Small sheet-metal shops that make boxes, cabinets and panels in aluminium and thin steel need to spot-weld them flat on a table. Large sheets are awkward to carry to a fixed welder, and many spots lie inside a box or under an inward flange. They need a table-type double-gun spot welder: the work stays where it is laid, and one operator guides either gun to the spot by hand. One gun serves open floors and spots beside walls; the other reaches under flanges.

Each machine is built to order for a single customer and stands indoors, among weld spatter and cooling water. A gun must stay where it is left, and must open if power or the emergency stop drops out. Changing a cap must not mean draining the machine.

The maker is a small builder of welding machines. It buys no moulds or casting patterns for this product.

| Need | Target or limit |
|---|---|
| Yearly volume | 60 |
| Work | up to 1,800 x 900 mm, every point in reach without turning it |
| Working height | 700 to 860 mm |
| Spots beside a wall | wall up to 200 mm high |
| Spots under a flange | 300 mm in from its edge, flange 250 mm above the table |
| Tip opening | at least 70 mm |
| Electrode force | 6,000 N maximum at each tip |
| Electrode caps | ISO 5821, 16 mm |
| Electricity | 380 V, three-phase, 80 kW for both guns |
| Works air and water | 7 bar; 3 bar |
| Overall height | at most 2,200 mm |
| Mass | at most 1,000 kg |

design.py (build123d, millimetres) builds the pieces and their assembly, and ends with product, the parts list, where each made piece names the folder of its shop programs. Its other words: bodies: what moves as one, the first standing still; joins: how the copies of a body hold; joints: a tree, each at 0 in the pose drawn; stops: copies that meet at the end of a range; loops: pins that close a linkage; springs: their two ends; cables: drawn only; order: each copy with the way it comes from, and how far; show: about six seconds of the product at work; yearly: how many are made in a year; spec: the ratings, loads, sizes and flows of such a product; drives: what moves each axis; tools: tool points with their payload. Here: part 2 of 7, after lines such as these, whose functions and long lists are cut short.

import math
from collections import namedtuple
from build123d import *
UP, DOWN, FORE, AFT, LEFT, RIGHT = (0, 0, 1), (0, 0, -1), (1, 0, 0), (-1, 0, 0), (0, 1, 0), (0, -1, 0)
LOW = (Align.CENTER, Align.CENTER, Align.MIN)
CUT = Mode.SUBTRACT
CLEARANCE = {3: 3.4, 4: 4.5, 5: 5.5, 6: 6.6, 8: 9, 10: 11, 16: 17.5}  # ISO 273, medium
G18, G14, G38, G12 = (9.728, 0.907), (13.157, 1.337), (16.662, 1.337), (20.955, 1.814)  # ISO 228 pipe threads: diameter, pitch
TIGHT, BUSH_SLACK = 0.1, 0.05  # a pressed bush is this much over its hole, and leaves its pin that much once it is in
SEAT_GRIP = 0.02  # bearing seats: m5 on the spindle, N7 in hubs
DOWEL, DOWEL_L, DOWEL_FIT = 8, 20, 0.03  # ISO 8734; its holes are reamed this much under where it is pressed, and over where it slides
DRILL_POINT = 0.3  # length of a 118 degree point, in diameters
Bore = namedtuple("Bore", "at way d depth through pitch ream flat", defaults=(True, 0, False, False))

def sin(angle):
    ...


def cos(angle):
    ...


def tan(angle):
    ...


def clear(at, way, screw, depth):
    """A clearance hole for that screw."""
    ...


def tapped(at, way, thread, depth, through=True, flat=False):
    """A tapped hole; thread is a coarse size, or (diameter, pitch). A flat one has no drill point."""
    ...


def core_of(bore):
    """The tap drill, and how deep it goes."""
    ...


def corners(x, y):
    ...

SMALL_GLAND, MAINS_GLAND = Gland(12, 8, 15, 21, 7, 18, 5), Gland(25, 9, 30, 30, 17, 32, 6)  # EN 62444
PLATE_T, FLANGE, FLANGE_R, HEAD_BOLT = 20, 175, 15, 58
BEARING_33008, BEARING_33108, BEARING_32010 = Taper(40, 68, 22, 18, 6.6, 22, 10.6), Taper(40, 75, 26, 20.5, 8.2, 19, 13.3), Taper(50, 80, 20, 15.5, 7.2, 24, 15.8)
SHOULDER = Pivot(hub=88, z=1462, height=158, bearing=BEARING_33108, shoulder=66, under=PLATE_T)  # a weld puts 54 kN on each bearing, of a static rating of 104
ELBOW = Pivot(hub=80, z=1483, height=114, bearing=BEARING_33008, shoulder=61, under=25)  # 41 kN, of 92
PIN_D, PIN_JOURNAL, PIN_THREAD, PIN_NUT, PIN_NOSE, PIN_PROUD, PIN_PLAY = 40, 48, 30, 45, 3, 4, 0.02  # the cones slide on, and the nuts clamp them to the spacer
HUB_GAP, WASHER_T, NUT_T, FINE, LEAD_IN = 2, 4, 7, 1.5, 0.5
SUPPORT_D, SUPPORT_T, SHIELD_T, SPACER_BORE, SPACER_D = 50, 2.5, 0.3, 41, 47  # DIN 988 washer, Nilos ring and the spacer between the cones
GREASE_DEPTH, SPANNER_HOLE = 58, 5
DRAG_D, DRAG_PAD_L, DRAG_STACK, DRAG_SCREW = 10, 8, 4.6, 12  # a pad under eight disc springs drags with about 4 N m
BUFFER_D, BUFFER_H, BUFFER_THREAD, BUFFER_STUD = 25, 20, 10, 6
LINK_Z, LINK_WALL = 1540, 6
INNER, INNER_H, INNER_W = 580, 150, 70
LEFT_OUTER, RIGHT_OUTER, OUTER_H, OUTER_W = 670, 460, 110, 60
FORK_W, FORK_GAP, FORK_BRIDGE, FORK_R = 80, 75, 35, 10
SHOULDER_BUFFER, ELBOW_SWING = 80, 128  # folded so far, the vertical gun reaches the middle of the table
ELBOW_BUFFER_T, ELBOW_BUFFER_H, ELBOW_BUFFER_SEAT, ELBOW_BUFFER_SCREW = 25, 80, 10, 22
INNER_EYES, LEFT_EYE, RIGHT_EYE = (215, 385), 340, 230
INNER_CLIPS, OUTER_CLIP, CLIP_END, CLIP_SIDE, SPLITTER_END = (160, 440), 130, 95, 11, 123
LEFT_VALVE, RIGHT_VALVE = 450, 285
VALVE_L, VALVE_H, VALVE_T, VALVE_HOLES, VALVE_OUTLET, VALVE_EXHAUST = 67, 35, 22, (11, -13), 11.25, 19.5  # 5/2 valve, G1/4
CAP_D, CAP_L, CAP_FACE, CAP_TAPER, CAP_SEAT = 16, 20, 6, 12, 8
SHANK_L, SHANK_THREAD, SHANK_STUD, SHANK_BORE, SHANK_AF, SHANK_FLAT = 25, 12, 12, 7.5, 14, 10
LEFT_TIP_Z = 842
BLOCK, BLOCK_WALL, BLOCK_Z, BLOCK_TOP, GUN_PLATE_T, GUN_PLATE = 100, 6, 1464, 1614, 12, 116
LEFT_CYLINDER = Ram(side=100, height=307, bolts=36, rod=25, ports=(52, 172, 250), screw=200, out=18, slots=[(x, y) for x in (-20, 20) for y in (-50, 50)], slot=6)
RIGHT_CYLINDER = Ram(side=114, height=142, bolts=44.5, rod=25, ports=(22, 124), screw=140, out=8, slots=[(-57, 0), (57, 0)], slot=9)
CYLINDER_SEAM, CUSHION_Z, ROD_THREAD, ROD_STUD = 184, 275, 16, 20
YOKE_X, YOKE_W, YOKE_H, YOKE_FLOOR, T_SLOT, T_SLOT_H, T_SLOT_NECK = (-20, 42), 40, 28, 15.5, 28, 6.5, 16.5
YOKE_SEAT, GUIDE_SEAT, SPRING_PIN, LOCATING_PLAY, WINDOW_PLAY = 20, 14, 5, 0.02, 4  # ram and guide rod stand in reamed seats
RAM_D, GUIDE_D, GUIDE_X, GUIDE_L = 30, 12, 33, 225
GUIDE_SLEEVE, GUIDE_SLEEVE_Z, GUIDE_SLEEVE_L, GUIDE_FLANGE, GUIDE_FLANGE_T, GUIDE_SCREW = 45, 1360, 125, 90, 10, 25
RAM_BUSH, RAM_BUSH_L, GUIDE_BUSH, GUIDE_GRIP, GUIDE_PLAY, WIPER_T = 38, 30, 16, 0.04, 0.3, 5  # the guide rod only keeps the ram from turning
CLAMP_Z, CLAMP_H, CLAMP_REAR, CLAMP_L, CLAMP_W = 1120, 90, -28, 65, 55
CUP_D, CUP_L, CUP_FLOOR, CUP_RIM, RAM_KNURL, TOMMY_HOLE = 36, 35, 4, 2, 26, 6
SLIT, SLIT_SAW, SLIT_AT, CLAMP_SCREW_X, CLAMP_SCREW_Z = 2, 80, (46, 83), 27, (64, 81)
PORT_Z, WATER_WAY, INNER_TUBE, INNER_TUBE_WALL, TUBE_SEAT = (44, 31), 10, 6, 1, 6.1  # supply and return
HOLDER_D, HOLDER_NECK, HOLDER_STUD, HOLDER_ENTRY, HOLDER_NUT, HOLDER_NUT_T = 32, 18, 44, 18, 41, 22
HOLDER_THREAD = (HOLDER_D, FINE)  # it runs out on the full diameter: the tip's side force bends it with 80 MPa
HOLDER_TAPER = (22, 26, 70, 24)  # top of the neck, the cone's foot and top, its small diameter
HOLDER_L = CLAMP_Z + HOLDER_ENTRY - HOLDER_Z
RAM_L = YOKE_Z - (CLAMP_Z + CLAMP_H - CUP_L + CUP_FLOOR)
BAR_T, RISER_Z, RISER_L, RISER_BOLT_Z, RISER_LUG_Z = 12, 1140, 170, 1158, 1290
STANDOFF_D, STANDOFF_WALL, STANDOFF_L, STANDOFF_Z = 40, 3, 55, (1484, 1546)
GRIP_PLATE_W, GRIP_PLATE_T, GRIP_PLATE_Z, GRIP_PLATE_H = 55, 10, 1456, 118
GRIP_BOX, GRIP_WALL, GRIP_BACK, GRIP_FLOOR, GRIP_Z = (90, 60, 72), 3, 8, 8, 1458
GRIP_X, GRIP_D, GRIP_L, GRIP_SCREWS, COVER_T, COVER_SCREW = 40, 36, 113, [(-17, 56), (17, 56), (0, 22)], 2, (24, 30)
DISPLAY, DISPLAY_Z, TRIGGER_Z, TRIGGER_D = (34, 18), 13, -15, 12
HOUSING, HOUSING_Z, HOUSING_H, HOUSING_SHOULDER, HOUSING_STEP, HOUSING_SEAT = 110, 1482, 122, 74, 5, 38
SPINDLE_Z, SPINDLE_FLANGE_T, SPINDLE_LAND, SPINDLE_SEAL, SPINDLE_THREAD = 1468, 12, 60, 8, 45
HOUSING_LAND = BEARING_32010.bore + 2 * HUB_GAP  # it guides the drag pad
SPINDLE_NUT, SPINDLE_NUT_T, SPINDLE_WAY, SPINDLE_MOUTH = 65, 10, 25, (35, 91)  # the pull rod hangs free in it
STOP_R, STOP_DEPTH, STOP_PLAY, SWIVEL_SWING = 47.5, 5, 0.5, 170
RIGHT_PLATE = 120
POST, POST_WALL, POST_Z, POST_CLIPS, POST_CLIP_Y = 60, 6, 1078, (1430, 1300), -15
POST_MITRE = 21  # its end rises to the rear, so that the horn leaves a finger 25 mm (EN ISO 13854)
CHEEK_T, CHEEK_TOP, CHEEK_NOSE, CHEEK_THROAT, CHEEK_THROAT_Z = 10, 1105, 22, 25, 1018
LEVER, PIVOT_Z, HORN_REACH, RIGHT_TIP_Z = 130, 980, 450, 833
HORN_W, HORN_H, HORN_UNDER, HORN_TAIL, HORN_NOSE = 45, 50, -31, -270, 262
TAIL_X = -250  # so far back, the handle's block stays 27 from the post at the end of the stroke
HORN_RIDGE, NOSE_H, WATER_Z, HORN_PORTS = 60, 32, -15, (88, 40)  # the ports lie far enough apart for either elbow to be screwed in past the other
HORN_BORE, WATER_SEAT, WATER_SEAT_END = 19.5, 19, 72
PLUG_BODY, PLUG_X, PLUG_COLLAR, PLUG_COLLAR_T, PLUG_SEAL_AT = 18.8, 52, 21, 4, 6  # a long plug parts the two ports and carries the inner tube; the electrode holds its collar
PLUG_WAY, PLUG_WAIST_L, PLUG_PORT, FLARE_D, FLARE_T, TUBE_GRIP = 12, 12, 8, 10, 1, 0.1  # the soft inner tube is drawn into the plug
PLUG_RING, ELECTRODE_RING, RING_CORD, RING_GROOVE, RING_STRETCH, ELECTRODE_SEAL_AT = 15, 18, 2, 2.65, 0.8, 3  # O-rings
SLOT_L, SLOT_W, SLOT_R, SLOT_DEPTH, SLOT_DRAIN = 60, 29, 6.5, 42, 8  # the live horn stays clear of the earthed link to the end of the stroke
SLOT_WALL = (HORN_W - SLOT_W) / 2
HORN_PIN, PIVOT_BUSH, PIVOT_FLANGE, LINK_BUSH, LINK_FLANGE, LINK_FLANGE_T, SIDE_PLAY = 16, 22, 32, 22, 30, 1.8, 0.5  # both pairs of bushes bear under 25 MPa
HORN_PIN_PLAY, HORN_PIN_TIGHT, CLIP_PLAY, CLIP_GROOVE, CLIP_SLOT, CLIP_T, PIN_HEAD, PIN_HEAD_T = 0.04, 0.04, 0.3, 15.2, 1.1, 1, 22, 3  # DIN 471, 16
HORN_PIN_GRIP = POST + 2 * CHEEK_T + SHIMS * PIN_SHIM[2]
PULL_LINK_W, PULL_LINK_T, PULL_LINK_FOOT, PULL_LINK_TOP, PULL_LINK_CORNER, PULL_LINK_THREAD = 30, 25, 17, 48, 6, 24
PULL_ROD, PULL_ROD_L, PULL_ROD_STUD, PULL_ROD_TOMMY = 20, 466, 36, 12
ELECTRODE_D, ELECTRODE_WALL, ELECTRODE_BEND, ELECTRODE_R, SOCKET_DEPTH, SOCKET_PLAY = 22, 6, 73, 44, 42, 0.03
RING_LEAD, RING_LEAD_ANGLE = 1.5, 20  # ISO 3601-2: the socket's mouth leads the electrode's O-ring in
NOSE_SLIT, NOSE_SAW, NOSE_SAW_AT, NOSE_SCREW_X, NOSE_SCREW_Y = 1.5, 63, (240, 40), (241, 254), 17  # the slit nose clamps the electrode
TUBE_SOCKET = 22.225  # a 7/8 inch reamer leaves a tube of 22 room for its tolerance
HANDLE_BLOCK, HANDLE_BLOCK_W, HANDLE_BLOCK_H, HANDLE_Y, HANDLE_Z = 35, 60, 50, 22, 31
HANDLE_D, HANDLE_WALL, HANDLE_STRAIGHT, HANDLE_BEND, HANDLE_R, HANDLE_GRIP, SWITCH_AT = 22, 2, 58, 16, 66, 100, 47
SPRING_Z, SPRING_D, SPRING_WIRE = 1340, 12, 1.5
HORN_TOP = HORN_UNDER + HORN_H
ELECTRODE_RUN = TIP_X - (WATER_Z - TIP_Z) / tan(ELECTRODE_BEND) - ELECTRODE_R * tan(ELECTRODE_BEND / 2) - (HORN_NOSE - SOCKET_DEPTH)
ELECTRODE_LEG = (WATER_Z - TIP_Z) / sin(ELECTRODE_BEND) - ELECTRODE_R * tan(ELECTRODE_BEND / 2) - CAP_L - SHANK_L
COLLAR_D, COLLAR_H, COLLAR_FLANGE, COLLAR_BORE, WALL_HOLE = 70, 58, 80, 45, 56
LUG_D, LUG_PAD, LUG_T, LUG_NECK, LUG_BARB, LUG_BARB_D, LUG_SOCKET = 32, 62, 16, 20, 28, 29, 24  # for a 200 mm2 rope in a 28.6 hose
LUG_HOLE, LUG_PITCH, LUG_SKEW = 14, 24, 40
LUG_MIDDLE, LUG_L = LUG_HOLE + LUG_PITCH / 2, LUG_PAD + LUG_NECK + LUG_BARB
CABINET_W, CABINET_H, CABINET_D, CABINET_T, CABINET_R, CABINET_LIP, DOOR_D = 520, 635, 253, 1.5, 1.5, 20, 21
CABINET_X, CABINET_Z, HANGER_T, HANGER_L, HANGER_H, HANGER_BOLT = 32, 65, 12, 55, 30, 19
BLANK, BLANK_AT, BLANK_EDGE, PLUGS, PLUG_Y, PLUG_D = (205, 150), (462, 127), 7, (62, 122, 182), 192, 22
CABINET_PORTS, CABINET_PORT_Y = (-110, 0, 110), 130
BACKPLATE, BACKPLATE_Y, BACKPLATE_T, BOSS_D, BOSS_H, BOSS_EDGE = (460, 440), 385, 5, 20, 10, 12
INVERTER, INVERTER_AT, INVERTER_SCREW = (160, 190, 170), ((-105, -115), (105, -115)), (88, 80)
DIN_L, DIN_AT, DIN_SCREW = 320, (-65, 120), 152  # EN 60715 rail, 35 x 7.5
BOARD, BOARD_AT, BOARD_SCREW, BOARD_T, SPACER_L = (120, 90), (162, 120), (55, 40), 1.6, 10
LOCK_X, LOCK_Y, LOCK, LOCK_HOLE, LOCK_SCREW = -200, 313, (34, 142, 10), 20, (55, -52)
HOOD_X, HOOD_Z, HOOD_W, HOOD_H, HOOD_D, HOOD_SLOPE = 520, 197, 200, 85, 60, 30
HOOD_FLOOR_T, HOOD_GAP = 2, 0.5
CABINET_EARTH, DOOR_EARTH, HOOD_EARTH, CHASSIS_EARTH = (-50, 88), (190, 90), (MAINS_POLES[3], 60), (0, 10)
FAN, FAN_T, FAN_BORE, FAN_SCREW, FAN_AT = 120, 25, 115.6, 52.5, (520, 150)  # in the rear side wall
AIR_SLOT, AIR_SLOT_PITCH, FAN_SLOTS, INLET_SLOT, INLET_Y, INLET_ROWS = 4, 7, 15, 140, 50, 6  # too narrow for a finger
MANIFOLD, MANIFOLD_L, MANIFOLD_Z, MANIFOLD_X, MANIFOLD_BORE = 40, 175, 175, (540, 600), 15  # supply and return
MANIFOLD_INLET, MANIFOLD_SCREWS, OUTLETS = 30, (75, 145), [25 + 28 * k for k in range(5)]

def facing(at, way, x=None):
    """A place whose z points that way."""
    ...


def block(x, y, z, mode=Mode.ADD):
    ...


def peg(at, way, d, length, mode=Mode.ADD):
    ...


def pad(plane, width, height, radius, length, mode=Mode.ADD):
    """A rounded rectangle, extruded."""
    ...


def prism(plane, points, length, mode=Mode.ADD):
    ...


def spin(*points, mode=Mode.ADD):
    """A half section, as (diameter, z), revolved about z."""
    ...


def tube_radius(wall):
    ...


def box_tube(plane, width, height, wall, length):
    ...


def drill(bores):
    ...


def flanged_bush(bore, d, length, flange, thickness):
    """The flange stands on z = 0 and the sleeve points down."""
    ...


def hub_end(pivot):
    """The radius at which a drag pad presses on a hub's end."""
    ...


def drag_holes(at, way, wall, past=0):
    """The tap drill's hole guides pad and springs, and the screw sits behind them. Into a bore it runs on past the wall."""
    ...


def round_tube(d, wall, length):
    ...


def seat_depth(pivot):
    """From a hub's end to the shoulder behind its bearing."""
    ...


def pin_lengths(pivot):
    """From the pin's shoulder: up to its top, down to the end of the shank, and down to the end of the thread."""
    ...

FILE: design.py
def pin_holes(pivot):
    top = pin_lengths(pivot)[0]
    return [Bore((0, 0, top), DOWN, 5, GREASE_DEPTH, False), tapped((0, 0, top), DOWN, 6, 8), Bore((0, -PIN_D / 2, top - GREASE_DEPTH + 1.5), LEFT, 3, PIN_D / 2),
            *[Bore((x, 0, top), DOWN, SPANNER_HOLE, 5, False) for x in (6 - PIN_JOURNAL / 2, PIN_JOURNAL / 2 - 6)]]


def spacer_length(pivot):
    """It is faced to the length that gives the bearings their preload."""
    return pivot.height - 2 * seat_depth(pivot)


def spacer_holes(pivot):
    return [Bore((0, -SPACER_D / 2, spacer_length(pivot) / 2), LEFT, 4, SPACER_D)]  # for the grease


def hub(pivot):
    seat, d, h = seat_depth(pivot), pivot.bearing.outside - SEAT_GRIP, pivot.height
    lower = [(pivot.shoulder, seat), (d, seat), (d, LEAD_IN), (d + 2 * LEAD_IN, 0), (pivot.hub - 2 * LEAD_IN, 0), (pivot.hub, LEAD_IN)]
    with BuildPart() as barrel:
        spin(*lower, *[(x, h - z) for x, z in reversed(lower)])
    return barrel.part


def pin(pivot):
    top, shank, end = pin_lengths(pivot)
    journal, d, thread = PIN_JOURNAL - PIN_PLAY, PIN_D - PIN_PLAY, PIN_THREAD
    with BuildPart() as stud:
        spin((0, top), (journal - 2, top), (journal, top - 1), (journal, 2), (journal - 2, 0), (d, 0), (d, PIN_NOSE - shank),
             (d - PIN_NOSE, -shank), (thread - 2.4, -shank), (thread - 2.4, -shank - 4), (thread, -shank - 4), (thread, 1.2 - end), (thread - 2.4, -end), (0, -end))
        drill(pin_holes(pivot))
    return stud.part


def spacer(pivot):
    with BuildPart() as sleeve:
        Cylinder(SPACER_D / 2, spacer_length(pivot), align=LOW)
        Cylinder(SPACER_BORE / 2, spacer_length(pivot), align=LOW, mode=CUT)
        drill(spacer_holes(pivot))
    return sleeve.part


def make_drag_pad():
    with BuildPart() as slug:
        Cylinder(DRAG_D / 2, DRAG_PAD_L, align=LOW)
    return slug.part


def make_shoulder_hub():
    return hub(SHOULDER)


def make_elbow_hub():
    return hub(ELBOW)


def make_shoulder_pin():
    return pin(SHOULDER)


def make_elbow_pin():
    return pin(ELBOW)


def make_shoulder_spacer():
    return spacer(SHOULDER)


def make_elbow_spacer():
    return spacer(ELBOW)


# Links: x = 0 is the axis that the link turns about
def link_holes(height, clips, eyes):
    return [*[tapped((x, CLIP_SIDE, height / 2), DOWN, 4, LINK_WALL) for x in clips], *[tapped((x, 0, -height / 2), UP, 6, LINK_WALL) for x in eyes]]


def valve_holes(x, side):
    return [tapped((x + end * VALVE_HOLES[0], side * OUTER_W / 2, VALVE_HOLES[1]), (0, -side, 0), 4, LINK_WALL) for end in (-1, 1)]


def cope_start(d, width):
    """Where a tube is sawn off so that the inner edges of its sides meet a barrel of that diameter."""
    return round(math.sqrt((d / 2) ** 2 - (width / 2 - LINK_WALL) ** 2), 1)


LEFT_CLIPS, RIGHT_CLIPS = (OUTER_CLIP, LEFT_OUTER - CLIP_END), (OUTER_CLIP, RIGHT_OUTER - CLIP_END)
INNER_HOLES = [tapped((SHOULDER_BUFFER, 0, INNER_H / 2), DOWN, BUFFER_THREAD, LINK_WALL), *link_holes(INNER_H, INNER_CLIPS, INNER_EYES)]
LEFT_LINK_HOLES = link_holes(OUTER_H, [*LEFT_CLIPS, LEFT_OUTER - SPLITTER_END], [LEFT_EYE]) + valve_holes(LEFT_VALVE, -1)
RIGHT_LINK_HOLES = link_holes(OUTER_H, [*RIGHT_CLIPS, RIGHT_OUTER - SPLITTER_END], [RIGHT_EYE]) + valve_holes(RIGHT_VALVE, 1)
INNER_SPAN = (cope_start(SHOULDER.hub, INNER_W), INNER - FORK_GAP - FORK_BRIDGE)
LEFT_SPAN = (cope_start(ELBOW.hub, OUTER_W), LEFT_OUTER - BLOCK / 2)
RIGHT_SPAN = (cope_start(ELBOW.hub, OUTER_W), RIGHT_OUTER - cope_start(HOUSING, OUTER_W))
FORK_Z, FORK_JAW = ELBOW.z - HUB_GAP - ELBOW.under, ELBOW.under + ELBOW.height + 2 * HUB_GAP  # the fork's underside, and from there to its upper jaw
FORK_H = FORK_JAW + PLATE_T
ELBOW_BUFFER_HOLES = [bore for z in (-ELBOW_BUFFER_SCREW, ELBOW_BUFFER_SCREW)
                      for bore in (clear((ELBOW_BUFFER_SEAT, 0, z), AFT, 6, ELBOW_BUFFER_SEAT), Bore((ELBOW_BUFFER_T, 0, z), AFT, 13, ELBOW_BUFFER_T - ELBOW_BUFFER_SEAT, False, flat=True))]
FORK_HOLES = [*drag_holes((-hub_end(ELBOW), 0, FORK_H), DOWN, PLATE_T), *[tapped((-FORK_GAP, 0, LINK_Z - FORK_Z + z), AFT, 6, 12, False) for z in (-ELBOW_BUFFER_SCREW, ELBOW_BUFFER_SCREW)]]
ELBOW_BUFFER_FLANK = [(-(OUTER_W / 2 - FORK_W / 2 * cos(ELBOW_SWING)) / sin(ELBOW_SWING) + FORK_GAP, FORK_W / 2),  # where the outer link's side lies when it is folded
                      (ELBOW_BUFFER_T, (OUTER_W / 2 + (ELBOW_BUFFER_T - FORK_GAP) * sin(ELBOW_SWING)) / cos(ELBOW_SWING))]
ELBOW_BUFFER_SECTION = [(0, FORK_W / 2), *ELBOW_BUFFER_FLANK, *[(x, -y) for x, y in reversed(ELBOW_BUFFER_FLANK)], (0, -FORK_W / 2)]


def link(width, height, span, barrels, holes):
    with BuildPart() as tube:
        box_tube(Plane.YZ.offset(span[0]), width, height, LINK_WALL, span[1] - span[0])
        for x, d in barrels:
            peg((x, 0, -height / 2), UP, d, height, CUT)
        drill(holes)
    return tube.part


def make_inner_link():
    return link(INNER_W, INNER_H, INNER_SPAN, [(0, SHOULDER.hub)], INNER_HOLES)


def make_left_outer_link():
    return link(OUTER_W, OUTER_H, LEFT_SPAN, [(0, ELBOW.hub)], LEFT_LINK_HOLES)


def make_right_outer_link():
    return link(OUTER_W, OUTER_H, RIGHT_SPAN, [(0, ELBOW.hub), (RIGHT_OUTER, HOUSING)], RIGHT_LINK_HOLES)


def make_elbow_fork():
    """Of one piece, so that no weld lies between its jaws; the pin's axis is z."""
    with BuildPart() as fork:
        with BuildSketch():
            Rectangle(FORK_GAP + FORK_BRIDGE, FORK_W, align=(Align.MAX, Align.CENTER))
            Circle(FORK_W / 2)
        extrude(amount=FORK_H)
        with BuildSketch(Plane.XZ) as gap:
            with Locations((-FORK_GAP, ELBOW.under)):
                Rectangle(FORK_GAP + FORK_W, FORK_JAW - ELBOW.under, align=(Align.MIN, Align.MIN))
            fillet(gap.vertices().group_by(Axis.X)[0], FORK_R)
        extrude(amount=FORK_W / 2, both=True, mode=CUT)
        peg((0, 0, 0), UP, PIN_D, ELBOW.under, CUT)
        peg((0, 0, FORK_H), DOWN, PIN_JOURNAL, PLATE_T, CUT)
        drill(FORK_HOLES)
    return fork.part


def make_elbow_buffer():
    """It lies on the fork's bridge, x = 0; either flank stops the outer link, 60 from the pin."""
    with BuildPart() as buffer:
        prism(Plane.XY.offset(-ELBOW_BUFFER_H / 2), ELBOW_BUFFER_SECTION, ELBOW_BUFFER_H)
        drill(ELBOW_BUFFER_HOLES)
    return buffer.part


# Vertical gun
def cylinder_holes(cylinder):
    return [tapped((x, y, GUN_PLATE_T), DOWN, 8, GUN_PLATE_T) for x, y in corners(cylinder.bolts, cylinder.bolts)]


GUIDE_FLANGE_Z = BLOCK_Z - GUN_PLATE_T - GUIDE_FLANGE_T - GUIDE_SLEEVE_Z
GUN_FLOOR_HOLES = [tapped((x, y, 0), UP, 6, GUN_PLATE_T) for x, y in corners(GUIDE_SCREW, GUIDE_SCREW)]
GUIDE_SLEEVE_HOLES = [*[clear((x, y, GUIDE_FLANGE_Z), UP, 6, GUIDE_FLANGE_T) for x, y in corners(GUIDE_SCREW, GUIDE_SCREW)],
                      Bore((GUIDE_X, 0, GUIDE_FLANGE_Z + GUIDE_FLANGE_T), DOWN, GUIDE_BUSH, GUIDE_FLANGE_T, ream=True)]
YOKE_SCREW_SEAT = YOKE_H - 7
YOKE_SCREW_HOLE = clear((GUIDE_X, 0, YOKE_SCREW_SEAT), DOWN, 6, YOKE_SCREW_SEAT - GUIDE_SEAT)
YOKE_PIN_HOLE = Bore((0, YOKE_W / 2, YOKE_FLOOR / 2), RIGHT, SPRING_PIN, YOKE_W)
YOKE_HOLES = [Bore((0, 0, 0), UP, YOKE_SEAT, YOKE_FLOOR, ream=True), Bore((GUIDE_X, 0, 0), UP, GUIDE_D + LOCATING_PLAY, GUIDE_SEAT, False, ream=True, flat=True),
              YOKE_SCREW_HOLE, Bore((GUIDE_X, 0, YOKE_H), DOWN, 11, YOKE_H - YOKE_SCREW_SEAT, False, flat=True), YOKE_PIN_HOLE]
GUIDE_ROD_HOLES = [tapped((0, 0, GUIDE_L), DOWN, 6, 15, False)]
CLAMP_PORTS = [tapped((0, side * CLAMP_W / 2, z), (0, -side, 0), G18, 9, False) for side, z in zip((-1, 1), PORT_Z)]
CLAMP_HOLES = [
    tapped((0, 0, 0), UP, HOLDER_THREAD, HOLDER_ENTRY + 2.5, False, flat=True), Bore((0, 0, 0), UP, WATER_WAY, PORT_Z[1] + 2, False), Bore((0, 0, 0), UP, TUBE_SEAT, PORT_Z[0] + 3, False),
    *CLAMP_PORTS, *[Bore(port.at, port.way, 4, CLAMP_W / 2 - 1, False) for port in CLAMP_PORTS],
    *[tapped((CLAMP_REAR, y, RISER_BOLT_Z - CLAMP_Z), FORE, 10, 15, False) for y in (-LUG_PITCH / 2, LUG_PITCH / 2)],
    *[clear((CLAMP_SCREW_X, CLAMP_W / 2, z), RIGHT, 8, CLAMP_W / 2) for z in CLAMP_SCREW_Z],
    *[tapped((CLAMP_SCREW_X, -CLAMP_W / 2, z), LEFT, 8, CLAMP_W / 2) for z in CLAMP_SCREW_Z],
]
RISER_HOLES = [*[clear((-BAR_T, y, RISER_BOLT_Z - RISER_Z), FORE, 10, BAR_T) for y in (-LUG_PITCH / 2, LUG_PITCH / 2)],
               *[tapped((-BAR_T, y, RISER_LUG_Z - RISER_Z), FORE, 10, BAR_T) for y in (-LUG_PITCH / 2, LUG_PITCH / 2)]]
HOLDER_HOLES = [Bore((0, 0, HOLDER_L), DOWN, 12, 140, False), Bore((0, 0, 0), UP, core_of(tapped(UP, UP, SHANK_THREAD, 0))[0], HOLDER_L - 135), tapped((0, 0, 0), UP, SHANK_THREAD, SHANK_STUD + 3)]
GRIP_PLATE_HOLES = [tapped((y, GRIP_Z + z - GRIP_PLATE_Z, GRIP_PLATE_T), DOWN, 6, GRIP_PLATE_T) for y, z in GRIP_SCREWS]
RAM_SPIGOT = CUP_L + CUP_RIM - CUP_FLOOR + 1
RAM_HOLES = [Bore((0, YOKE_SEAT / 2, RAM_L + YOKE_FLOOR / 2), RIGHT, SPRING_PIN, YOKE_SEAT)]
WATER_TUBE_Z = LEFT_TIP_Z + CAP_L - CAP_SEAT + 3
WATER_TUBE_L = CLAMP_Z + PORT_Z[0] - 3 - WATER_TUBE_Z


def make_gun_block():
    with BuildPart() as tube:
        box_tube(Plane.XY, BLOCK, BLOCK, BLOCK_WALL, BLOCK_TOP - BLOCK_Z)
    return tube.part


def make_gun_top_plate():
    with BuildPart() as plate:
        pad(Plane.XY, GUN_PLATE, GUN_PLATE, 8, GUN_PLATE_T)
        pad(Plane((sum(YOKE_X) / 2, 0, 0)), YOKE_X[1] - YOKE_X[0] + 2 * WINDOW_PLAY, YOKE_W + WINDOW_PLAY, WINDOW_PLAY, GUN_PLATE_T, CUT)  # the yoke passes here
        drill(cylinder_holes(LEFT_CYLINDER))
    return plate.part


def make_gun_floor_plate():
    with BuildPart() as plate:
        with BuildSketch():
            RectangleRounded(BLOCK, BLOCK, tube_radius(BLOCK_WALL))
            Circle(GUIDE_SLEEVE / 2 + 0.25, mode=CUT)
            SlotCenterPoint((GUIDE_X / 2, 0), (GUIDE_X, 0), GUIDE_D + 2, mode=CUT)
        extrude(amount=GUN_PLATE_T)
        drill(GUN_FLOOR_HOLES)
    return plate.part


def make_guide_sleeve():
    top, lower = GUIDE_SLEEVE_L, WIPER_T + RAM_BUSH_L
    with BuildPart() as sleeve:
        spin((RAM_BUSH + 1, 0), (GUIDE_SLEEVE - 1, 0), (GUIDE_SLEEVE, LEAD_IN), (GUIDE_SLEEVE, GUIDE_FLANGE_Z), (GUIDE_FLANGE - 2, GUIDE_FLANGE_Z), (GUIDE_FLANGE, GUIDE_FLANGE_Z + 1),
             (GUIDE_FLANGE, GUIDE_FLANGE_Z + GUIDE_FLANGE_T), (GUIDE_SLEEVE, GUIDE_FLANGE_Z + GUIDE_FLANGE_T), (GUIDE_SLEEVE, top - 1), (GUIDE_SLEEVE - 2, top), (RAM_BUSH + 1, top),
             (RAM_BUSH, top - LEAD_IN), (RAM_BUSH, top - RAM_BUSH_L), (RAM_D + 2, top - RAM_BUSH_L), (RAM_D + 2, lower), (RAM_BUSH, lower), (RAM_BUSH, LEAD_IN))
        drill(GUIDE_SLEEVE_HOLES)
    return sleeve.part


def stud_outline(d, pitch, z, length):
    """A threaded end with its relief and chamfer, from a shoulder at z; a negative length points down."""
    way, root = math.copysign(1, length), d - 1.5 * pitch
    return [(root, z), (root, z + way * 2 * pitch), (d, z + way * 2 * pitch), (d, z + length - way * 0.75 * pitch), (root, z + length)]


def make_ram():
    """Its head is pinned in the yoke; its foot is knurled for the cup."""
    d, top = YOKE_SEAT - LOCATING_PLAY, RAM_L + YOKE_FLOOR - LEAD_IN
    with BuildPart() as ram:
        spin((0, 0), (RAM_KNURL - 2, 0), (RAM_KNURL, 1), (RAM_KNURL, RAM_SPIGOT), (RAM_D - 3, RAM_SPIGOT), (RAM_D, RAM_SPIGOT + 1.5), (RAM_D, RAM_L), (d, RAM_L), (d, top - 1), (d - 2, top), (0, top))
        drill(RAM_HOLES)
    return ram.part


def make_yoke():
    """The piston rod's end presses on the floor of its T-slot."""
    with BuildPart() as yoke:
        block(YOKE_X, (-YOKE_W / 2, YOKE_W / 2), (0, YOKE_H))
        block((-T_SLOT / 2, T_SLOT / 2), (-YOKE_W / 2, YOKE_W / 2), (YOKE_FLOOR, YOKE_FLOOR + T_SLOT_H), CUT)
        block((-T_SLOT_NECK / 2, T_SLOT_NECK / 2), (-YOKE_W / 2, YOKE_W / 2), (YOKE_FLOOR, YOKE_H), CUT)
        drill(YOKE_HOLES)
    return yoke.part


def make_guide_bush():
    bore, d = GUIDE_D + GUIDE_PLAY, GUIDE_BUSH + GUIDE_GRIP
    with BuildPart() as bush:
        spin((bore, 0), (d - 2 * LEAD_IN, 0), (d, LEAD_IN), (d, GUIDE_FLANGE_T), (bore + 2 * LEAD_IN, GUIDE_FLANGE_T), (bore, GUIDE_FLANGE_T - LEAD_IN))
    return bush.part


def make_guide_rod():
    with BuildPart() as rod:
        spin((0, 0), (GUIDE_D - 2, 0), (GUIDE_D, 1), (GUIDE_D, GUIDE_L), (0, GUIDE_L))
        drill(GUIDE_ROD_HOLES)
    return rod.part


def make_insulating_cup():
    with BuildPart() as cup:
        spin((0, 0), (CUP_D - 1, 0), (CUP_D, LEAD_IN), (CUP_D, CUP_L + CUP_RIM), (RAM_KNURL + 1, CUP_L + CUP_RIM), (RAM_KNURL - TIGHT, CUP_L + CUP_RIM - LEAD_IN), (RAM_KNURL - TIGHT, CUP_FLOOR), (0, CUP_FLOOR))
    return cup.part


def make_gun_clamp():
    with BuildPart() as clamp:
        block((CLAMP_REAR, CLAMP_REAR + CLAMP_L), (-CLAMP_W / 2, CLAMP_W / 2), (0, CLAMP_H))
        peg((0, 0, CLAMP_H), DOWN, CUP_D, CUP_L, CUT)
        peg((SLIT_AT[0], -SLIT / 2, SLIT_AT[1]), LEFT, SLIT_SAW, SLIT, CUT)
        drill(CLAMP_HOLES)
    return clamp.part


def make_riser():
    with BuildPart() as bar:
        block((-BAR_T, 0), (-CLAMP_W / 2, CLAMP_W / 2), (0, RISER_L))
        drill(RISER_HOLES)
    return bar.part


def make_electrode_holder():
    neck, foot, top, small = HOLDER_TAPER
    with BuildPart() as holder:
        spin((0, 0), (HOLDER_NECK, 0), (HOLDER_NECK, neck), (small, foot), (HOLDER_D, top), (HOLDER_D, HOLDER_L - 1), (HOLDER_D - 2, HOLDER_L), (0, HOLDER_L))
        drill(HOLDER_HOLES)
    return holder.part


def make_water_tube():
    return round_tube(INNER_TUBE, INNER_TUBE_WALL, WATER_TUBE_L)


def make_shank():
    """Stands on its cap's rim; the 1:10 taper points down."""
    with BuildPart() as shank:
        spin((SHANK_BORE, -CAP_SEAT), (CAP_TAPER - CAP_SEAT / 10, -CAP_SEAT), (CAP_TAPER + 0.2, 2), (CAP_D, 4), (CAP_D, SHANK_L),
             (SHANK_THREAD - 2, SHANK_L), (SHANK_THREAD - 2, SHANK_L + 3), (SHANK_THREAD, SHANK_L + 3), (SHANK_THREAD, SHANK_L + SHANK_STUD - 1), (SHANK_THREAD - 2, SHANK_L + SHANK_STUD), (SHANK_BORE, SHANK_L + SHANK_STUD))
        for side in (-1, 1):
            block((side * SHANK_AF / 2, side * CAP_D), (-CAP_D, CAP_D), (SHANK_L - SHANK_FLAT, SHANK_L), CUT)
    return shank.part


def make_grip_standoff():
    return round_tube(STANDOFF_D, STANDOFF_WALL, STANDOFF_L)


def make_grip_plate():
    with BuildPart() as plate:
        pad(Plane((0, GRIP_PLATE_H / 2, 0)), GRIP_PLATE_W, GRIP_PLATE_H, 20, GRIP_PLATE_T)
        drill(GRIP_PLATE_HOLES)
    return plate.part


def make_grip_housing():
    """A box for the trigger and the display, on a pistol grip; x = 0 is its back."""
    length, width, height = GRIP_BOX
    section = Plane.YZ.shift_origin((0, 0, height / 2))
    with BuildPart() as housing:
        pad(section, width, height, 8, length)
        for z, deep, wide, x in [(1, 1.05, 0.9, 0), (-0.15, 1, 0.9, 0), (-0.45, 1.1, 0.95, 1), (-0.8, 1, 0.9, -1), (-1, 1.15, 0.95, 1)]:
            with BuildSketch(Plane.XY.offset(z * GRIP_L if z < 0 else z)):
                with Locations((GRIP_X + x, 0)):
                    Ellipse(deep * GRIP_D / 2, wide * GRIP_D / 2)
        loft()
        pad(Plane(origin=(GRIP_BACK, 0, (height + GRIP_FLOOR - GRIP_WALL) / 2), x_dir=LEFT, z_dir=FORE), width - 2 * GRIP_WALL, height - GRIP_WALL - GRIP_FLOOR, 5, length, CUT)
        peg((GRIP_X, 0, GRIP_FLOOR), DOWN, GRIP_D - 12, GRIP_L + GRIP_FLOOR - GRIP_WALL, CUT)
        for y, z in corners(*COVER_SCREW):
            peg((length, y, height / 2 + z), AFT, 9, 14)
            peg((length, y, height / 2 + z), AFT, 2.3, 11, CUT)
        drill([*[clear((0, y, z), FORE, 6, GRIP_BACK) for y, z in GRIP_SCREWS], Bore((GRIP_X, 0, height), DOWN, SMALL_GLAND.thread + 0.5, GRIP_WALL)])
    return housing.part


def make_grip_cover():
    with BuildPart() as cover:
        with BuildSketch():
            RectangleRounded(*GRIP_BOX[1:], 8)
            with Locations(*corners(*COVER_SCREW)):
                Circle(CLEARANCE[3] / 2, mode=CUT)
            with Locations((0, DISPLAY_Z)):
                Rectangle(*DISPLAY, mode=CUT)
            with Locations((0, TRIGGER_Z)):
                Circle(TRIGGER_D / 2 + 0.1, mode=CUT)
        extrude(amount=COVER_T)
    return cover.part


# Horizontal gun
LOWER_SEAT = SPINDLE_SEAL + 1 + BEARING_32010.width
SPINDLE_SHOULDER = HOUSING_Z + SPINDLE_SEAL + 1 - SPINDLE_Z
SPINDLE_NUT_Z = HOUSING_Z + HOUSING_H - HOUSING_SEAT + BEARING_32010.width - SPINDLE_Z
SPINDLE_L = SPINDLE_NUT_Z + SPINDLE_NUT_T + 3
STOP_SWEEP = SWIVEL_SWING - math.degrees(STOP_PLAY / 2 / STOP_R)
HOUSING_HOLES = [Bore((STOP_R, 0, 0), UP, DOWEL - DOWEL_FIT, DOWEL_L - STOP_DEPTH - 1, False, ream=True),
                 *drag_holes((0, -HOUSING / 2, (LOWER_SEAT + HOUSING_H - HOUSING_SEAT) / 2), LEFT, (HOUSING - HOUSING_LAND) / 2, HUB_GAP)]  # stop pin and drag screw
PULL_ROD_HOLES = [Bore((-PULL_ROD / 2, 0, PULL_ROD_TOMMY), FORE, TOMMY_HOLE, PULL_ROD)]
POST_HOLES = [tapped((-POST / 2, 0, SPRING_Z - POST_Z), FORE, 6, POST_WALL), *[tapped((-POST / 2, POST_CLIP_Y + CLIP_SIDE, z - POST_Z), FORE, 4, POST_WALL) for z in POST_CLIPS]]
CHEEK_HOLES = [Bore((LEVER, 0, CHEEK_T), DOWN, HORN_PIN, CHEEK_T, ream=True)]
PULL_LINK_HOLES = [Bore((0, -PULL_LINK_T / 2, 0), LEFT, LINK_BUSH, PULL_LINK_T, ream=True), tapped((0, 0, PULL_LINK_TOP), DOWN, ROD_THREAD, PULL_LINK_THREAD, False)]
TAIL_BOLTS = [(end * LUG_PITCH / 2 * cos(LUG_SKEW), end * LUG_PITCH / 2 * sin(LUG_SKEW)) for end in (-1, 1)]
HORN_PORT_HOLES = [tapped((x, 0, HORN_UNDER), UP, G18, 9) for x in HORN_PORTS]
ELECTRODE_X = HORN_NOSE - SOCKET_DEPTH
HORN_SOCKET = Bore((HORN_NOSE, 0, WATER_Z), AFT, ELECTRODE_D + SOCKET_PLAY, SOCKET_DEPTH + PLUG_COLLAR_T - DRILL_POINT * (ELECTRODE_D - PLUG_COLLAR), False, ream=True)  # its cone seats the plug
SOCKET_MOUTH = HORN_SOCKET.d + 2 * RING_LEAD * tan(RING_LEAD_ANGLE)
NOSE_SCREW_HOLES = [clear((x, NOSE_SCREW_Y, HORN_UNDER), UP, 6, WATER_Z - HORN_UNDER) for x in NOSE_SCREW_X]
TAIL_HOLES = [clear((TAIL_X + x, y, HORN_UNDER), UP, 10, HORN_H) for x, y in TAIL_BOLTS]
HORN_HOLES = [
    Bore((0, -HORN_W / 2, 0), LEFT, PIVOT_BUSH, HORN_W, ream=True), Bore((-LEVER, -HORN_W / 2, 0), LEFT, HORN_PIN, HORN_W, ream=True),
    Bore((HORN_NOSE, 0, WATER_Z), AFT, WATER_SEAT, HORN_NOSE - HORN_PORTS[1], False), Bore((HORN_NOSE, 0, WATER_Z), AFT, HORN_BORE, HORN_NOSE - WATER_SEAT_END, False), HORN_SOCKET,
    *HORN_PORT_HOLES, *TAIL_HOLES, Bore((-LEVER, 0, HORN_UNDER), UP, SLOT_DRAIN, HORN_H - SLOT_DEPTH),
    *[tapped(hole.at, UP, 6, NOSE_H + 3) for hole in NOSE_SCREW_HOLES], *NOSE_SCREW_HOLES,
]
PLUG_L, PLUG_WAIST = ELECTRODE_X - PLUG_X, HORN_PORTS[0] - PLUG_X
PLUG_BORES = [Bore((0, 0, PLUG_L), DOWN, PLUG_WAY, PLUG_L - PLUG_WAIST + PLUG_WAIST_L / 2, False), Bore((0, 0, 0), UP, INNER_TUBE - TUBE_GRIP, PLUG_WAIST)]
PLUG_HOLES = [Bore((0, -PLUG_BODY / 2, PLUG_WAIST), LEFT, PLUG_PORT, PLUG_BODY)]
HANDLE_BLOCK_HOLES = [*[tapped((x, y, 0), UP, 10, 14.5, False) for x, y in TAIL_BOLTS], Bore((HANDLE_BLOCK / 2, HANDLE_Y, HANDLE_Z), AFT, TUBE_SOCKET, HANDLE_BLOCK, ream=True),
                      tapped((-8, 0, HANDLE_BLOCK_H), DOWN, 6, 10, False), tapped((0, HANDLE_Y, HANDLE_BLOCK_H), DOWN, 8, HANDLE_BLOCK_H - HANDLE_Z)]
ELECTRODE_END = (ELECTRODE_RUN + ELECTRODE_R * sin(ELECTRODE_BEND) + ELECTRODE_LEG * cos(ELECTRODE_BEND), 0, ELECTRODE_R * (cos(ELECTRODE_BEND) - 1) - ELECTRODE_LEG * sin(ELECTRODE_BEND))

ELECTRODE_HOLES = [tapped(ELECTRODE_END, (-cos(ELECTRODE_BEND), 0, sin(ELECTRODE_BEND)), SHANK_THREAD, SHANK_STUD + 3)]
LUG_PORT = tapped((0, -LUG_D / 2, LUG_PAD + LUG_NECK / 2), LEFT, G18, LUG_D / 2 - 3)
LUG_HOLES = [*[clear((LUG_T / 2, 0, z), AFT, 10, LUG_T) for z in (LUG_HOLE, LUG_HOLE + LUG_PITCH)], LUG_PORT]
LUG_BORES = [Bore((0, 0, LUG_L), DOWN, LUG_SOCKET, LUG_BARB - 8, False), Bore((0, 0, LUG_L), DOWN, 12, LUG_L - LUG_PORT.at[2] + 5, False)]


def make_swivel_housing():
    d, h = BEARING_32010.outside - SEAT_GRIP, HOUSING_H
    with BuildPart() as housing:
        lower, upper = LOWER_SEAT + HOUSING_STEP, h - HOUSING_SEAT - HOUSING_STEP
        spin((HOUSING_LAND, lower), (HOUSING_SHOULDER, lower), (HOUSING_SHOULDER, LOWER_SEAT), (d, LOWER_SEAT), (d, LEAD_IN), (d + 1, 0), (HOUSING - 2, 0), (HOUSING, 1), (HOUSING, h),
             (d + 1, h), (d, h - LEAD_IN), (d, h - HOUSING_SEAT), (HOUSING_SHOULDER, h - HOUSING_SEAT), (HOUSING_SHOULDER, upper), (HOUSING_LAND, upper))
        drill(HOUSING_HOLES)
    return housing.part


def make_cylinder_plate():
    with BuildPart() as plate:
        pad(Plane.XY, RIGHT_PLATE, RIGHT_PLATE, 6, GUN_PLATE_T)
        peg((0, 0, 0), UP, BEARING_32010.outside + 2, GUN_PLATE_T, CUT)
        drill(cylinder_holes(RIGHT_CYLINDER))
    return plate.part


def make_spindle():
    d, t, (mouth, deep) = BEARING_32010.bore + SEAT_GRIP, SPINDLE_FLANGE_T, SPINDLE_MOUTH
    with BuildPart() as spindle:
        spin((SPINDLE_WAY, 0), (HOUSING - 4, 0), (HOUSING, 2), (HOUSING, t), (SPINDLE_LAND, t), (SPINDLE_LAND, SPINDLE_SHOULDER - 1), (SPINDLE_LAND - 2, SPINDLE_SHOULDER), (d, SPINDLE_SHOULDER),
             (d, SPINDLE_NUT_Z - 4), (d - 2, SPINDLE_NUT_Z - 3), *stud_outline(SPINDLE_THREAD, FINE, SPINDLE_NUT_Z - 3, SPINDLE_L - SPINDLE_NUT_Z + 3),
             (mouth, SPINDLE_L), (mouth, SPINDLE_L - deep), (SPINDLE_WAY, SPINDLE_L - deep))
        with BuildSketch(Plane.XY.offset(t)):  # the stop pin runs here
            SlotArc(CenterArc((0, 0), STOP_R, -STOP_SWEEP, 2 * STOP_SWEEP), DOWEL + STOP_PLAY)
        extrude(amount=-STOP_DEPTH, mode=CUT)
    return spindle.part


def make_gun_post():
    """The middle of its mitred end is z = 0."""
    with BuildPart() as post:
        box_tube(Plane.XY.offset(-POST), POST, POST, POST_WALL, SPINDLE_Z - POST_Z + POST)
        split(bisect_by=Plane(origin=(0, 0, 0), z_dir=(sin(POST_MITRE), 0, cos(POST_MITRE))))
        drill(POST_HOLES)
    return post.part


def make_cheek():
    """y = 0 is the height of the horn's pin."""
    top, throat, r = CHEEK_TOP - PIVOT_Z, CHEEK_THROAT_Z - PIVOT_Z, CHEEK_NOSE
    lean = math.degrees(math.atan2(throat, LEVER - POST / 2) - math.asin(r / math.hypot(throat, LEVER - POST / 2)))
    with BuildPart() as cheek:
        with BuildSketch() as side:
            Polygon((-POST / 2, -r), (LEVER, -r), (LEVER + r * sin(lean), r * cos(lean)), (POST / 2, throat), (POST / 2, top), (-POST / 2, top), align=None)
            fillet(side.vertices().sort_by_distance((POST / 2, throat, 0))[0], CHEEK_THROAT)
            fillet(side.vertices().sort_by_distance((-POST / 2, -r, 0))[0], 15)
            with Locations((LEVER, 0)):
                Circle(r)
        extrude(amount=CHEEK_T)
        drill(CHEEK_HOLES)
    return cheek.part


def make_pull_rod():
    """A bar through its foot screws it into the link, and so sets the raised tip's height."""
    with BuildPart() as rod:
        spin((0, -PULL_ROD_STUD), *reversed(stud_outline(ROD_THREAD, 2, 0, -PULL_ROD_STUD)), (PULL_ROD, 0), (PULL_ROD, PULL_ROD_L), *stud_outline(ROD_THREAD, 2, PULL_ROD_L, ROD_STUD), (0, PULL_ROD_L + ROD_STUD))
        drill(PULL_ROD_HOLES)
    return rod.part


def make_pull_link():
    """The pull rod's eye; its pin lies along y."""
    with BuildPart() as eye:
        block((-PULL_LINK_W / 2, PULL_LINK_W / 2), (-PULL_LINK_T / 2, PULL_LINK_T / 2), (-PULL_LINK_FOOT, PULL_LINK_TOP))
        chamfer(eye.edges().filter_by(Axis.Y).group_by(Axis.Z)[0], PULL_LINK_CORNER)
        drill(PULL_LINK_HOLES)
    return eye.part


def make_link_bush():
    return flanged_bush(HORN_PIN + TIGHT + BUSH_SLACK, LINK_BUSH + TIGHT, (PULL_LINK_T - SIDE_PLAY) / 2, LINK_FLANGE, LINK_FLANGE_T)


def make_pivot_bush():
    return flanged_bush(HORN_PIN + TIGHT + BUSH_SLACK, PIVOT_BUSH + TIGHT, HORN_W / 2 - 1, PIVOT_FLANGE, (POST - HORN_W) / 2 - SIDE_PLAY)


def make_water_plug():
    """The supply lies behind z = 0; the water comes back round the inner tube and leaves at the waist."""
    root, collar = PLUG_RING + RING_STRETCH, PLUG_L - PLUG_COLLAR_T
    grooves = [(PLUG_SEAL_AT, PLUG_SEAL_AT + RING_GROOVE), (PLUG_WAIST - PLUG_WAIST_L / 2, PLUG_WAIST + PLUG_WAIST_L / 2)]
    with BuildPart() as plug:
        spin((0, 0), (PLUG_BODY - 2, 0), (PLUG_BODY, 1), *[corner for a, b in grooves for corner in ((PLUG_BODY, a), (root, a), (root, b), (PLUG_BODY, b))],
             (PLUG_BODY, collar - DRILL_POINT * (PLUG_COLLAR - PLUG_BODY)), (PLUG_COLLAR, collar), (PLUG_COLLAR, PLUG_L), (0, PLUG_L))
        drill(PLUG_BORES + PLUG_HOLES)
    return plug.part


def clip_z(grip):
    return -grip - CLIP_PLAY - CLIP_T


def headed_pin(grip, wall):
    """The head stands on z = 0, over a relief for the grinding wheel. It is a drive fit in the first wall, so that only the bushes turn; a circlip sits behind the grip."""
    d, seat, groove = HORN_PIN - HORN_PIN_PLAY, HORN_PIN + HORN_PIN_TIGHT, -grip - CLIP_PLAY
    with BuildPart() as stud:
        spin((0, PIN_HEAD_T), (PIN_HEAD - 1, PIN_HEAD_T), (PIN_HEAD, PIN_HEAD_T - LEAD_IN), (PIN_HEAD, 0), (CLIP_GROOVE, 0), (CLIP_GROOVE, -CLIP_SLOT), (seat, -CLIP_SLOT), (seat, -wall), (d, -wall),
             (d, groove), (CLIP_GROOVE, groove), (CLIP_GROOVE, groove - CLIP_SLOT), (d, groove - CLIP_SLOT), (d, groove - 3), (d - 2, groove - 4), (0, groove - 4))
    return stud.part


def make_horn_pin():
    return headed_pin(HORN_PIN_GRIP, CHEEK_T)


def make_link_pin():
    return headed_pin(HORN_W, SLOT_WALL)


def make_horn():
    """Its origin is the middle of the pin that it rocks on."""
    with BuildPart() as horn:
        prism(Plane.XZ.offset(-HORN_W / 2), [(HORN_TAIL, HORN_UNDER), (HORN_NOSE, HORN_UNDER), (HORN_NOSE, HORN_UNDER + NOSE_H), (HORN_RIDGE, HORN_TOP), (HORN_TAIL, HORN_TOP)], HORN_W)
        with BuildSketch(Plane.XY.offset(WATER_Z)):
            SlotCenterPoint((HORN_NOSE, NOSE_SAW_AT[1]), NOSE_SAW_AT, NOSE_SAW)
        extrude(amount=NOSE_SLIT / 2, both=True, mode=CUT)
        pad(Plane((-LEVER, 0, HORN_TOP - SLOT_DEPTH)), SLOT_L, SLOT_W, SLOT_R, SLOT_DEPTH, CUT)
        drill(HORN_HOLES)
        with Locations(facing(HORN_SOCKET.at, HORN_SOCKET.way)):
            Cone(SOCKET_MOUTH / 2, HORN_SOCKET.d / 2, RING_LEAD, align=LOW, mode=CUT)
    return horn.part


def bent_tube(d, wall, run, radius, angle, leg):
    """Starts along x and bends down."""
    with BuildLine(Plane.XZ) as path:
        Line((0, 0), (run, 0))
        bend = JernArc((run, 0), (1, 0), radius, -angle)
        PolarLine(bend @ 1, leg, -angle)
    with BuildSketch(Plane.YZ) as section:
        Circle(d / 2)
        Circle(d / 2 - wall, mode=CUT)
    sweep(section.sketch, path=path.line)


def make_bent_electrode():
    with BuildPart() as electrode:
        bent_tube(ELECTRODE_D, ELECTRODE_WALL, ELECTRODE_RUN, ELECTRODE_R, ELECTRODE_BEND, ELECTRODE_LEG)
        with BuildSketch(Plane.YZ.offset(ELECTRODE_SEAL_AT)):  # for the O-ring
            Circle(ELECTRODE_D)
            Circle((ELECTRODE_RING + RING_STRETCH) / 2, mode=CUT)
        extrude(amount=RING_GROOVE, mode=CUT)
        drill(ELECTRODE_HOLES)
    return electrode.part


def make_horn_handle():
    with BuildPart() as handle:
        bent_tube(HANDLE_D, HANDLE_WALL, HANDLE_STRAIGHT, HANDLE_R, HANDLE_BEND, HANDLE_GRIP)
    return handle.part


def make_handle_block():
    with BuildPart() as post:
        block((-HANDLE_BLOCK / 2, HANDLE_BLOCK / 2), (-HORN_W / 2, HANDLE_BLOCK_W - HORN_W / 2), (0, HANDLE_BLOCK_H))
        drill(HANDLE_BLOCK_HOLES)
    return post.part


def make_cable_terminal():
    """The rope is soldered into the socket round a tube that lets the water through; a ferrule crimps the hose onto the barbs."""
    neck = LUG_PAD + LUG_NECK
    with BuildPart() as lug:
        spin((0, 0), (LUG_D - 2, 0), (LUG_D, 1), (LUG_D, neck), (LUG_BARB_D, neck),
             *[point for z in (neck + 6, neck + 15) for point in ((LUG_BARB_D, z), (LUG_BARB_D - 1.5, z), (LUG_BARB_D - 1.5, z + 4), (LUG_BARB_D, z + 4))], (LUG_BARB_D, LUG_L - 3), (LUG_BARB_D - 2, LUG_L), (0, LUG_L))
        for side in (-1, 1):
            block((side * LUG_T / 2, side * LUG_D), (-LUG_D, LUG_D), (0, LUG_PAD), CUT)
        drill(LUG_BORES + LUG_HOLES)
    return lug.part


# Water
MANIFOLD_OUTLETS = [tapped((0, -MANIFOLD / 2, z), LEFT, G14, MANIFOLD / 2 - 3) for z in OUTLETS]
MANIFOLD_PORT, MANIFOLD_END = tapped((0, MANIFOLD / 2, MANIFOLD_INLET), RIGHT, G12, MANIFOLD / 2 - 4, False), tapped((0, 0, MANIFOLD_L), DOWN, G38, 14)
MANIFOLD_FIXINGS = [tapped((0, MANIFOLD / 2, z), RIGHT, 6, 7.5, False) for z in MANIFOLD_SCREWS]
MANIFOLD_HOLES = [Bore((0, 0, MANIFOLD_L), DOWN, MANIFOLD_BORE, MANIFOLD_L - 15, False), MANIFOLD_END, MANIFOLD_PORT, *MANIFOLD_OUTLETS, *MANIFOLD_FIXINGS]


def make_manifold():
    with BuildPart() as bar:
        Box(MANIFOLD, MANIFOLD, MANIFOLD_L, align=LOW)
        drill(MANIFOLD_HOLES)
    return bar.part


# Cabinet
OUTER_BEND, RELIEF = CABINET_R + CABINET_T, 1
END_LIP, END_RELIEF = CABINET_W / 2 - CABINET_LIP - 0.5, 2
BLANK_WINDOW, BLANK_PILOT = (BLANK[0] - 4 * BLANK_EDGE, BLANK[1] - 4 * BLANK_EDGE), 2.2
DOOR_HOLES = [Bore((LOCK_X, LOCK_Y, DOOR_D), DOWN, LOCK_HOLE + 0.5, CABINET_T), *[clear((LOCK_X, LOCK_Y + y, DOOR_D), DOWN, 5, CABINET_T) for y in LOCK_SCREW]]
HOOD_RISE, HOOD_RUN = 90 - HOOD_SLOPE, (HOOD_D - CABINET_T - HOOD_GAP) / cos(HOOD_SLOPE)
HOOD_KNEE = HOOD_H - OUTER_BEND * tan(HOOD_RISE / 2)
BLANK_SCREWS = corners(BLANK[0] / 2 - BLANK_EDGE, BLANK[1] / 2 - BLANK_EDGE)
FAN_GRILLE = [(y, 2 * round(math.sqrt((FAN_BORE / 2 - 1) ** 2 - y**2))) for y in (AIR_SLOT_PITCH * (k - FAN_SLOTS // 2) for k in range(FAN_SLOTS))]  # height and length of each slot
INLETS = [(side * (INLET_SLOT + 10), INLET_Y + AIR_SLOT_PITCH * (k - INLET_ROWS // 2)) for side in (-1, 0, 1) for k in range(INLET_ROWS)]
BOSSES = corners(BACKPLATE[0] / 2 - BOSS_EDGE, BACKPLATE[1] / 2 - BOSS_EDGE)
BOSS_HOLES = [tapped((0, 0, BOSS_H), DOWN, 6, BOSS_H)]
HANGER_HOLES = [clear((0, 0, HANGER_T), DOWN, 8, HANGER_T)]
INVERTER_SCREWS = [(a + x, b + y) for a, b in INVERTER_AT for x, y in corners(*INVERTER_SCREW)]
DIN_SCREWS = [(DIN_AT[0] + x, DIN_AT[1]) for x in (-DIN_SCREW, DIN_SCREW)]
BOARD_SCREWS = [(BOARD_AT[0] + x, BOARD_AT[1] + y) for x, y in corners(*BOARD_SCREW)]
BACKPLATE_HOLES = [tapped((x, y, 0), DOWN, size, BACKPLATE_T) for size, places in ((6, [CHASSIS_EARTH]), (5, INVERTER_SCREWS), (4, DIN_SCREWS), (3, BOARD_SCREWS)) for x, y in places]


def sheet_ring(plane, width, height, length):
    """A closed section of bent sheet, from which the open side is then cut."""
    with BuildSketch(plane) as section:
        RectangleRounded(width, height, OUTER_BEND)
        RectangleRounded(width - 2 * CABINET_T, height - 2 * CABINET_T, CABINET_R, mode=CUT)
    extrude(section.sketch, amount=length, dir=plane.z_dir)


def make_cabinet_wrapper():
    """The back and both sides, with a lip on either side of the door's opening. Air comes in low at the back and leaves through the fan."""
    with BuildPart() as wrapper:
        sheet_ring(Plane(origin=(0, CABINET_T, CABINET_D / 2), x_dir=FORE, z_dir=LEFT), CABINET_W, CABINET_D, CABINET_H - 2 * CABINET_T)
        block((CABINET_LIP - CABINET_W / 2, CABINET_W / 2 - CABINET_LIP), (0, CABINET_H), (CABINET_D / 2, CABINET_D), CUT)
        side = Plane(origin=(-CABINET_W / 2, *BLANK_AT), x_dir=DOWN, z_dir=FORE)
        pad(side, *BLANK_WINDOW, 3, CABINET_T, CUT)
        drill([*[Bore(side.from_local_coords((x, y, 0)), FORE, BLANK_PILOT, CABINET_T) for x, y in BLANK_SCREWS], *[Bore((-CABINET_W / 2, PLUG_Y, z), FORE, PLUG_D, CABINET_T) for z in PLUGS],
               *[Bore((x, CABINET_PORT_Y, 0), UP, WALL_HOLE, CABINET_T) for x in CABINET_PORTS]])
        with BuildSketch(Plane(origin=(CABINET_W / 2, *FAN_AT), x_dir=UP, z_dir=AFT)):
            for y, length in FAN_GRILLE:
                with Locations((0, y)):
                    SlotOverall(length, AIR_SLOT)
            with Locations(*corners(FAN_SCREW, FAN_SCREW)):
                Circle(CLEARANCE[5] / 2)
        extrude(amount=CABINET_T, mode=CUT)
        with BuildSketch():
            with Locations(*INLETS):
                SlotOverall(INLET_SLOT, AIR_SLOT)
        extrude(amount=CABINET_T, mode=CUT)
    return wrapper.part


def make_cabinet_end():
    """Top or bottom: its outer face is y = 0, and its lip stands between the wrapper's."""
    with BuildPart() as end:
        sheet_ring(Plane(origin=(-END_LIP, CABINET_LIP, CABINET_D - CABINET_LIP), x_dir=LEFT, z_dir=FORE), 2 * CABINET_LIP, 2 * CABINET_LIP, 2 * END_LIP)
        block((-END_LIP, END_LIP), (0, CABINET_LIP), (CABINET_D - CABINET_LIP, CABINET_D), Mode.INTERSECT)
        block((-CABINET_W / 2, CABINET_W / 2), (0, CABINET_T), (0, CABINET_D - 2 * OUTER_BEND))
        for side in (-1, 1):
            block((side * (END_LIP + END_RELIEF), side * CABINET_W / 2), (0, CABINET_T), (CABINET_D - 2 * OUTER_BEND, CABINET_D))
    return end.part


def make_door():
    """A tray whose rim stands on z = 0."""
    with BuildPart() as door:
        sheet_ring(Plane(origin=(0, OUTER_BEND + RELIEF, 0), x_dir=FORE, z_dir=LEFT), CABINET_W, 2 * DOOR_D, CABINET_H - 2 * (OUTER_BEND + RELIEF))
        sheet_ring(Plane(origin=(OUTER_BEND + RELIEF - CABINET_W / 2, CABINET_H / 2, 0), x_dir=LEFT, z_dir=FORE), CABINET_H, 2 * DOOR_D, CABINET_W - 2 * (OUTER_BEND + RELIEF))
        split(bisect_by=Plane.XY)
        drill(DOOR_HOLES)
    return door.part
